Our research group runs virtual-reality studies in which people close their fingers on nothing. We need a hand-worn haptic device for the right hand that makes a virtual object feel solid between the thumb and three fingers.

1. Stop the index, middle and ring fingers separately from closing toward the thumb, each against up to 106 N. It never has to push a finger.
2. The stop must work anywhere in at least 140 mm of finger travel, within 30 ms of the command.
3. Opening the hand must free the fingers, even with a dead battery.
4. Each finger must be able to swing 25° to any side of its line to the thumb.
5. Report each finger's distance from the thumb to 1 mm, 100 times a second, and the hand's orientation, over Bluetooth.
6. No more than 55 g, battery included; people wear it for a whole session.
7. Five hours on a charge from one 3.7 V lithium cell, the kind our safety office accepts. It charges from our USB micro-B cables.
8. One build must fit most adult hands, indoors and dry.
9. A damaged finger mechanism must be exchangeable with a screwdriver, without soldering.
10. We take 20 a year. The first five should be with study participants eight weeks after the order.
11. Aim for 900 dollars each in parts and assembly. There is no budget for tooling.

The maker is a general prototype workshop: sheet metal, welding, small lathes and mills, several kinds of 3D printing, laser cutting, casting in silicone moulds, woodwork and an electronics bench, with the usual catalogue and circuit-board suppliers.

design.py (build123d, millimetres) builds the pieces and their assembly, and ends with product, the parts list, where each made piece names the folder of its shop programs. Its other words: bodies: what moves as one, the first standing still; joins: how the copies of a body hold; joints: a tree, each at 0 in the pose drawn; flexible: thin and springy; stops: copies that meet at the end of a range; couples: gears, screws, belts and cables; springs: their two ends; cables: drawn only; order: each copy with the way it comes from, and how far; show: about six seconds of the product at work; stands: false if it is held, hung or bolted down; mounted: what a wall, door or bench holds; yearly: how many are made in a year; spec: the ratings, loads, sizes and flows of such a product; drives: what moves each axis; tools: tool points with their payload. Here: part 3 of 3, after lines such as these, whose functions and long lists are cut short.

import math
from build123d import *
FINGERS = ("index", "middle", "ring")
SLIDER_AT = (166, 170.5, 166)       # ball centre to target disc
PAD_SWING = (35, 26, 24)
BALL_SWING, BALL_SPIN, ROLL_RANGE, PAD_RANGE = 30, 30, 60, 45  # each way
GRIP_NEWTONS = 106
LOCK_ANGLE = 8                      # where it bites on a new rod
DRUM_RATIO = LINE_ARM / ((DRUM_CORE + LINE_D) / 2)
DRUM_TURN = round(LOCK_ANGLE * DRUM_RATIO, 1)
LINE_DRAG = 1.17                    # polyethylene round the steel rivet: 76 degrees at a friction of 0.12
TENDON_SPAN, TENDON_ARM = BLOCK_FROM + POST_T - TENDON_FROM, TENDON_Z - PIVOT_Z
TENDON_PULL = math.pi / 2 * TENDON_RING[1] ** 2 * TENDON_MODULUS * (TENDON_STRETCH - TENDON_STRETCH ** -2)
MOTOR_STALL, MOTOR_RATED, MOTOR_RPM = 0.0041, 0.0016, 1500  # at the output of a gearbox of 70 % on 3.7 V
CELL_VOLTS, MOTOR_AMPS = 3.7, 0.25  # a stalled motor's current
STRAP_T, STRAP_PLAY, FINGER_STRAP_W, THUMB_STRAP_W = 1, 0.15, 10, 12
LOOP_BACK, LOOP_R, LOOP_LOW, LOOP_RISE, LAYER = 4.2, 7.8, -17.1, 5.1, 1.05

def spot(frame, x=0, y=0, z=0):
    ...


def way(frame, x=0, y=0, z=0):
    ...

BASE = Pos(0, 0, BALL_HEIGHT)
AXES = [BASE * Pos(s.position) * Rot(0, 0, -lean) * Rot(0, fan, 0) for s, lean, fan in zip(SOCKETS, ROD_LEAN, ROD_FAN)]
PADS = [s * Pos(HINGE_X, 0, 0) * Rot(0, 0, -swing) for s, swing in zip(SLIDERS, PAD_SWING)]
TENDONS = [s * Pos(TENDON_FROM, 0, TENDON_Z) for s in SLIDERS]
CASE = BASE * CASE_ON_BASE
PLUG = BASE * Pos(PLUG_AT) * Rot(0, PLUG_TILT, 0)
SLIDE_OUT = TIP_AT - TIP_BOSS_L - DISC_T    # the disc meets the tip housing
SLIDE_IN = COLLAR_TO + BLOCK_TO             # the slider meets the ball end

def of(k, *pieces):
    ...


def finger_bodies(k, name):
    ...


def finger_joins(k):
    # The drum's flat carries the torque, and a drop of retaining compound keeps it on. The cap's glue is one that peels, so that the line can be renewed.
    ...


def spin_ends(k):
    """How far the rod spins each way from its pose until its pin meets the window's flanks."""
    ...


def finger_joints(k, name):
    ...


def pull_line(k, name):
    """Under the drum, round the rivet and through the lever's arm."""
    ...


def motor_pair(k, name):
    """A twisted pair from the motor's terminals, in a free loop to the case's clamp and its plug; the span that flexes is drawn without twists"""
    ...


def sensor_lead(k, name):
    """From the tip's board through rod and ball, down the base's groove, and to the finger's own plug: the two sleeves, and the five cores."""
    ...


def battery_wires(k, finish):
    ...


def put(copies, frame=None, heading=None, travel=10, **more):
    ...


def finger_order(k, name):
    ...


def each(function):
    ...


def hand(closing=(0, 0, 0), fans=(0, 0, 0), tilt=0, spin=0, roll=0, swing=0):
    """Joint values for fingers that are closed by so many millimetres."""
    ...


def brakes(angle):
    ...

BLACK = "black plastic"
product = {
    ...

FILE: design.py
    "bodies": {"base": ["Thumb base-1"], **{body: copies for k, name in enumerate(FINGERS) for body, copies in finger_bodies(k, name).items()}},
    "joins": [
        ["Thumb strap-1", "Thumb base-1", "glue"], ["Case cover-1", "Case-1", "snap"], ["Battery pad-1", "Case-1", "glue"],
        ["Battery liner-1", "Battery-1", "glue"], ["Controller board-1", "Case-1", "snap"],
        ["USB socket-1", "Controller board-1", "solder"], ["Service header-1", "Radio board-1", "solder"], ["Radio module-1", "Radio board-1", "solder"],
        *[[f"Stack header-{n}", f"{b} board-1", "solder"] for n in (1, 2) for b in ("Controller", "Driver", "Radio")],
        *[[strip, f"{b} board-1", "solder"] for strip in ("Inertial header-1", "Inertial supply header-1") for b in ("Controller", "Inertial")],
        *[[f"{use} socket-{n}", "Driver board-1", "solder"] for use in ("Motor", "Sensor") for n in (1, 2, 3)], ["Battery plug-1", "Battery socket-1", "press"],
        *each(lambda k, name: finger_joins(k))],
    "joints": each(finger_joints),
    "stops": each(lambda k, name: [
        *[{"joint": f"{name} ball.turn", "at": end, "between": [f"Spin pin-{k + 1}", "Socket cap-1"]} for end in spin_ends(k)],
        {"joint": f"{name} slider.slide", "at": round(SLIDER_AT[k] - SLIDE_OUT, 1), "between": of(k, "Target disc", "Tip housing")},
        {"joint": f"{name} slider.slide", "at": round(SLIDER_AT[k] - SLIDE_IN, 1), "between": of(k, "Slider body", "Ball end")},
        {"joint": f"{name} brake", "at": 0, "between": of(k, "Brake lever", "Slider body")},
        {"joint": f"{name} brake", "at": LOCK_ANGLE, "between": of(k, "Brake lever", "Rod")},
        {"joint": f"{name} drum", "at": 0, "between": of(k, "Drum", "Drum cap")},
        *[{"joint": f"{name} fingertip", "at": s * PAD_RANGE - PAD_SWING[k], "between": of(k, "Finger pad", "Slider body")} for s in (1, -1)]]),
    # The line is knotted just taut with the drum on its stop.
    "couples": each(lambda k, name: [
        {"follows": f"{name} brake", "drive": f"{name} drum", "ratio": round(1 / DRUM_RATIO, 4), "cable": True}]),
    "springs": each(lambda k, name: [
        {"copy": f"Return tendon-{k + 1}", "from": [f"{name} slider", spot(TENDONS[k], TENDON_SPAN)], "to": [f"{name} lever", spot(TENDONS[k])]}]),
    # The drum needs 1.45 N mm against tendon and line; the motor is rated at 1.6 and stalls at 4.1. Once set, the grip alone holds the brake:
    # the finger pulls 14.5 from the rod, the jaw's lands bear 6 to 7 apart, and their flanks wedge the rod with twice that force. So it locks itself
    # from a friction of 0.10 on a new rod and 0.12 on one worn to 3.45, and aluminium on carbon has 0.15 to 0.25. The motor then unwinds the drum to its stop.
    "drives": each(lambda k, name: [
        {"joint": f"{name} drum", "by": of(k, "Gearmotor", "Gearmotor shaft"), "rated": MOTOR_RATED, "peak": MOTOR_STALL, "speed": MOTOR_RPM * 6}]),
    "tools": each(lambda k, name: [{"on": f"Finger strap-{k + 1}", "at": spot(PADS[k], LOOP_BACK + LOOP_R, 0, LOOP_LOW + LOOP_RISE / 2), "payload_kg": 0}]),
    # Rails:   VBAT 3.7 V, 0.9 A peak: cell (protected) > PH plug > red and black lead > 1 A fuse on the driver > bridges, and stack header > controller.
    #          VBUS 5 V, 0.4 A: USB socket > MCP73832 on the controller > cell, at 210 mA; the controller reads VBUS and the charger's state.
    #          VSYS, 0.1 A: VBUS through a diode, or else VBAT through a MOSFET; so the charger feeds the cell alone, and ends its charge.
    #          +3V3, 0.1 A of 0.6: VSYS > AP2112K on the controller > stack and inertial headers > radio, inertial unit, tip sensors.
    # Motors:  index, middle, ring, 0.25 A stalled: a bridge each (two DMP3099L, two DMG1012T, 0.6 A, both ways) on the driver > 1 A SH plug > motor pair.
    # Sensors: three VL53L4CD, 22 mA: the controller's I2C bus and an enable line each > an XSR plug each > five-core lead through ball and rod.
    #          BNO055: the same bus, by the inertial headers. RN4871: the controller's serial port, by the stack headers.
    # USB:     both data lines pass a TVS array behind the socket on their way to the controller.
    # Stop:    no button and no fan. The PH plug cuts the cell off; without power the tendon turns the motor back when the finger relaxes.
    # The pull lines are knotted at drum and lever, and the pairs are potted in the sliders' noses; no knot is drawn
    "cables": [*each(lambda k, name: [pull_line(k, name), *motor_pair(k, name), *sensor_lead(k, name)]),
               *battery_wires(0, "red plastic"), *battery_wires(1, BLACK)],
    "order": [
        # Rod, slider and tip are bonded into one finger unit, which comes out with two plugs, the pair clamp and the socket cap.
        *each(finger_order),
        {"group": "radio", "steps": [put("Radio board-1"), put("Radio module-1", CASE, (0, 0, -1)), put("Service header-1", CASE, (0, 0, -1))]},
        {"group": "driver", "steps": [
            put("Driver board-1"), put([f"Motor socket-{n}" for n in (1, 2, 3)], CASE, (0, 0, 1)), put([f"Sensor socket-{n}" for n in (1, 2, 3)], CASE, (0, 0, -1))]},
        {"group": "stack", "steps": [
            put("Controller board-1"), put("USB socket-1", CASE, (0, 0, 1)),
            put(["Stack header-1", "Stack header-2", "Inertial header-1", "Inertial supply header-1"], CASE, (0, 0, -1)),
            put("@driver", CASE, (0, 0, -1)), put("Inertial board-1", CASE, (0, 0, -1)),
            put(["Stack spacer-1", "Stack spacer-2"], CASE, (0, 0, -1)), put("@radio", CASE, (0, 0, -1))]},
        {"group": "battery", "steps": [put("Battery-1"), put("Battery liner-1", CASE, (0, 0, -1))]},
        put("Thumb base-1"), put("Case-1", BASE, (0, 1, 0), 25), put(["Case screw-1", "Case screw-2"], BASE, (0, 1, 0)),
        put("Battery pad-1", CASE, (0, -1, 0), 45), put("@stack", CASE, (0, -1, 0), 48), put("@battery", CASE, (0, -1, 0), 45),
        *each(lambda k, name: [put(f"@{name} chain", BASE, (0, 1, 0), 12)]),
        put("Socket cap-1", BASE, (0, 1, 0), 12), put(["Socket screw-1", "Socket screw-2"], BASE, (0, 1, 0), 16),
        put([f"{use} plug-{n}" for use in ("Motor", "Sensor") for n in (1, 2, 3)], CASE, (0, -1, 0), 12),
        put("Pair clamp-1", CASE, (0, -1, 0)), put("Clamp screw-1", CASE, (0, -1, 0)),
        put("Case cover-1", CASE, (0, -1, 0), 15), put("Thumb strap-1", in_place="threaded"),
        put("Battery socket-1", PLUG, (1, 0, 0)), put("Battery plug-1", PLUG, (-1, 0, 0), 7)],
    "show": [{"move": hand((-22, -18, -22), (-10, -6, 5), tilt=-10, swing=8), "seconds": 1},
             {"move": hand((66, 70, 64), (-9, -8, 5), tilt=12, spin=10, roll=15, swing=-35), "seconds": 1.5},
             {"move": brakes(DRUM_TURN), "seconds": 0.3}, {"move": brakes(DRUM_TURN), "seconds": 0.5}, {"move": brakes(0), "seconds": 0.3},
             {"move": hand((18, 30, 40), (0, -5, 4), roll=-10, swing=-15), "seconds": 1},
             {"move": brakes(DRUM_TURN), "seconds": 0.3}, {"move": brakes(0), "seconds": 0.3}, {"move": hand(), "seconds": 1}],
    "stands": False,
    "mounted": ["Thumb base-1"],
    # Five hours allow 70 mA: the tip sensors may range at the full rate for half of that time.
    "spec": {"grams": 55, "volts": CELL_VOLTS, "run_hours": 5,
             "loads": each(lambda k, name: [{"on": f"Finger pad-{k + 1}", "newtons": GRIP_NEWTONS, "way": way(AXES[k], 1),
                                             "at": spot(PADS[k], LOOP_BACK + STRAP_T, 0, LOOP_LOW + LOOP_RISE / 2)}]),
             "work": each(lambda k, name: [{"drive": f"{name} drum", "by": "motor", "out": f"{name} brake", "travel": LOCK_ANGLE,
                                            "newtons": round(TENDON_PULL * TENDON_ARM * LINE_DRAG, 1), "rated": 1000 * MOTOR_RATED}])},
}
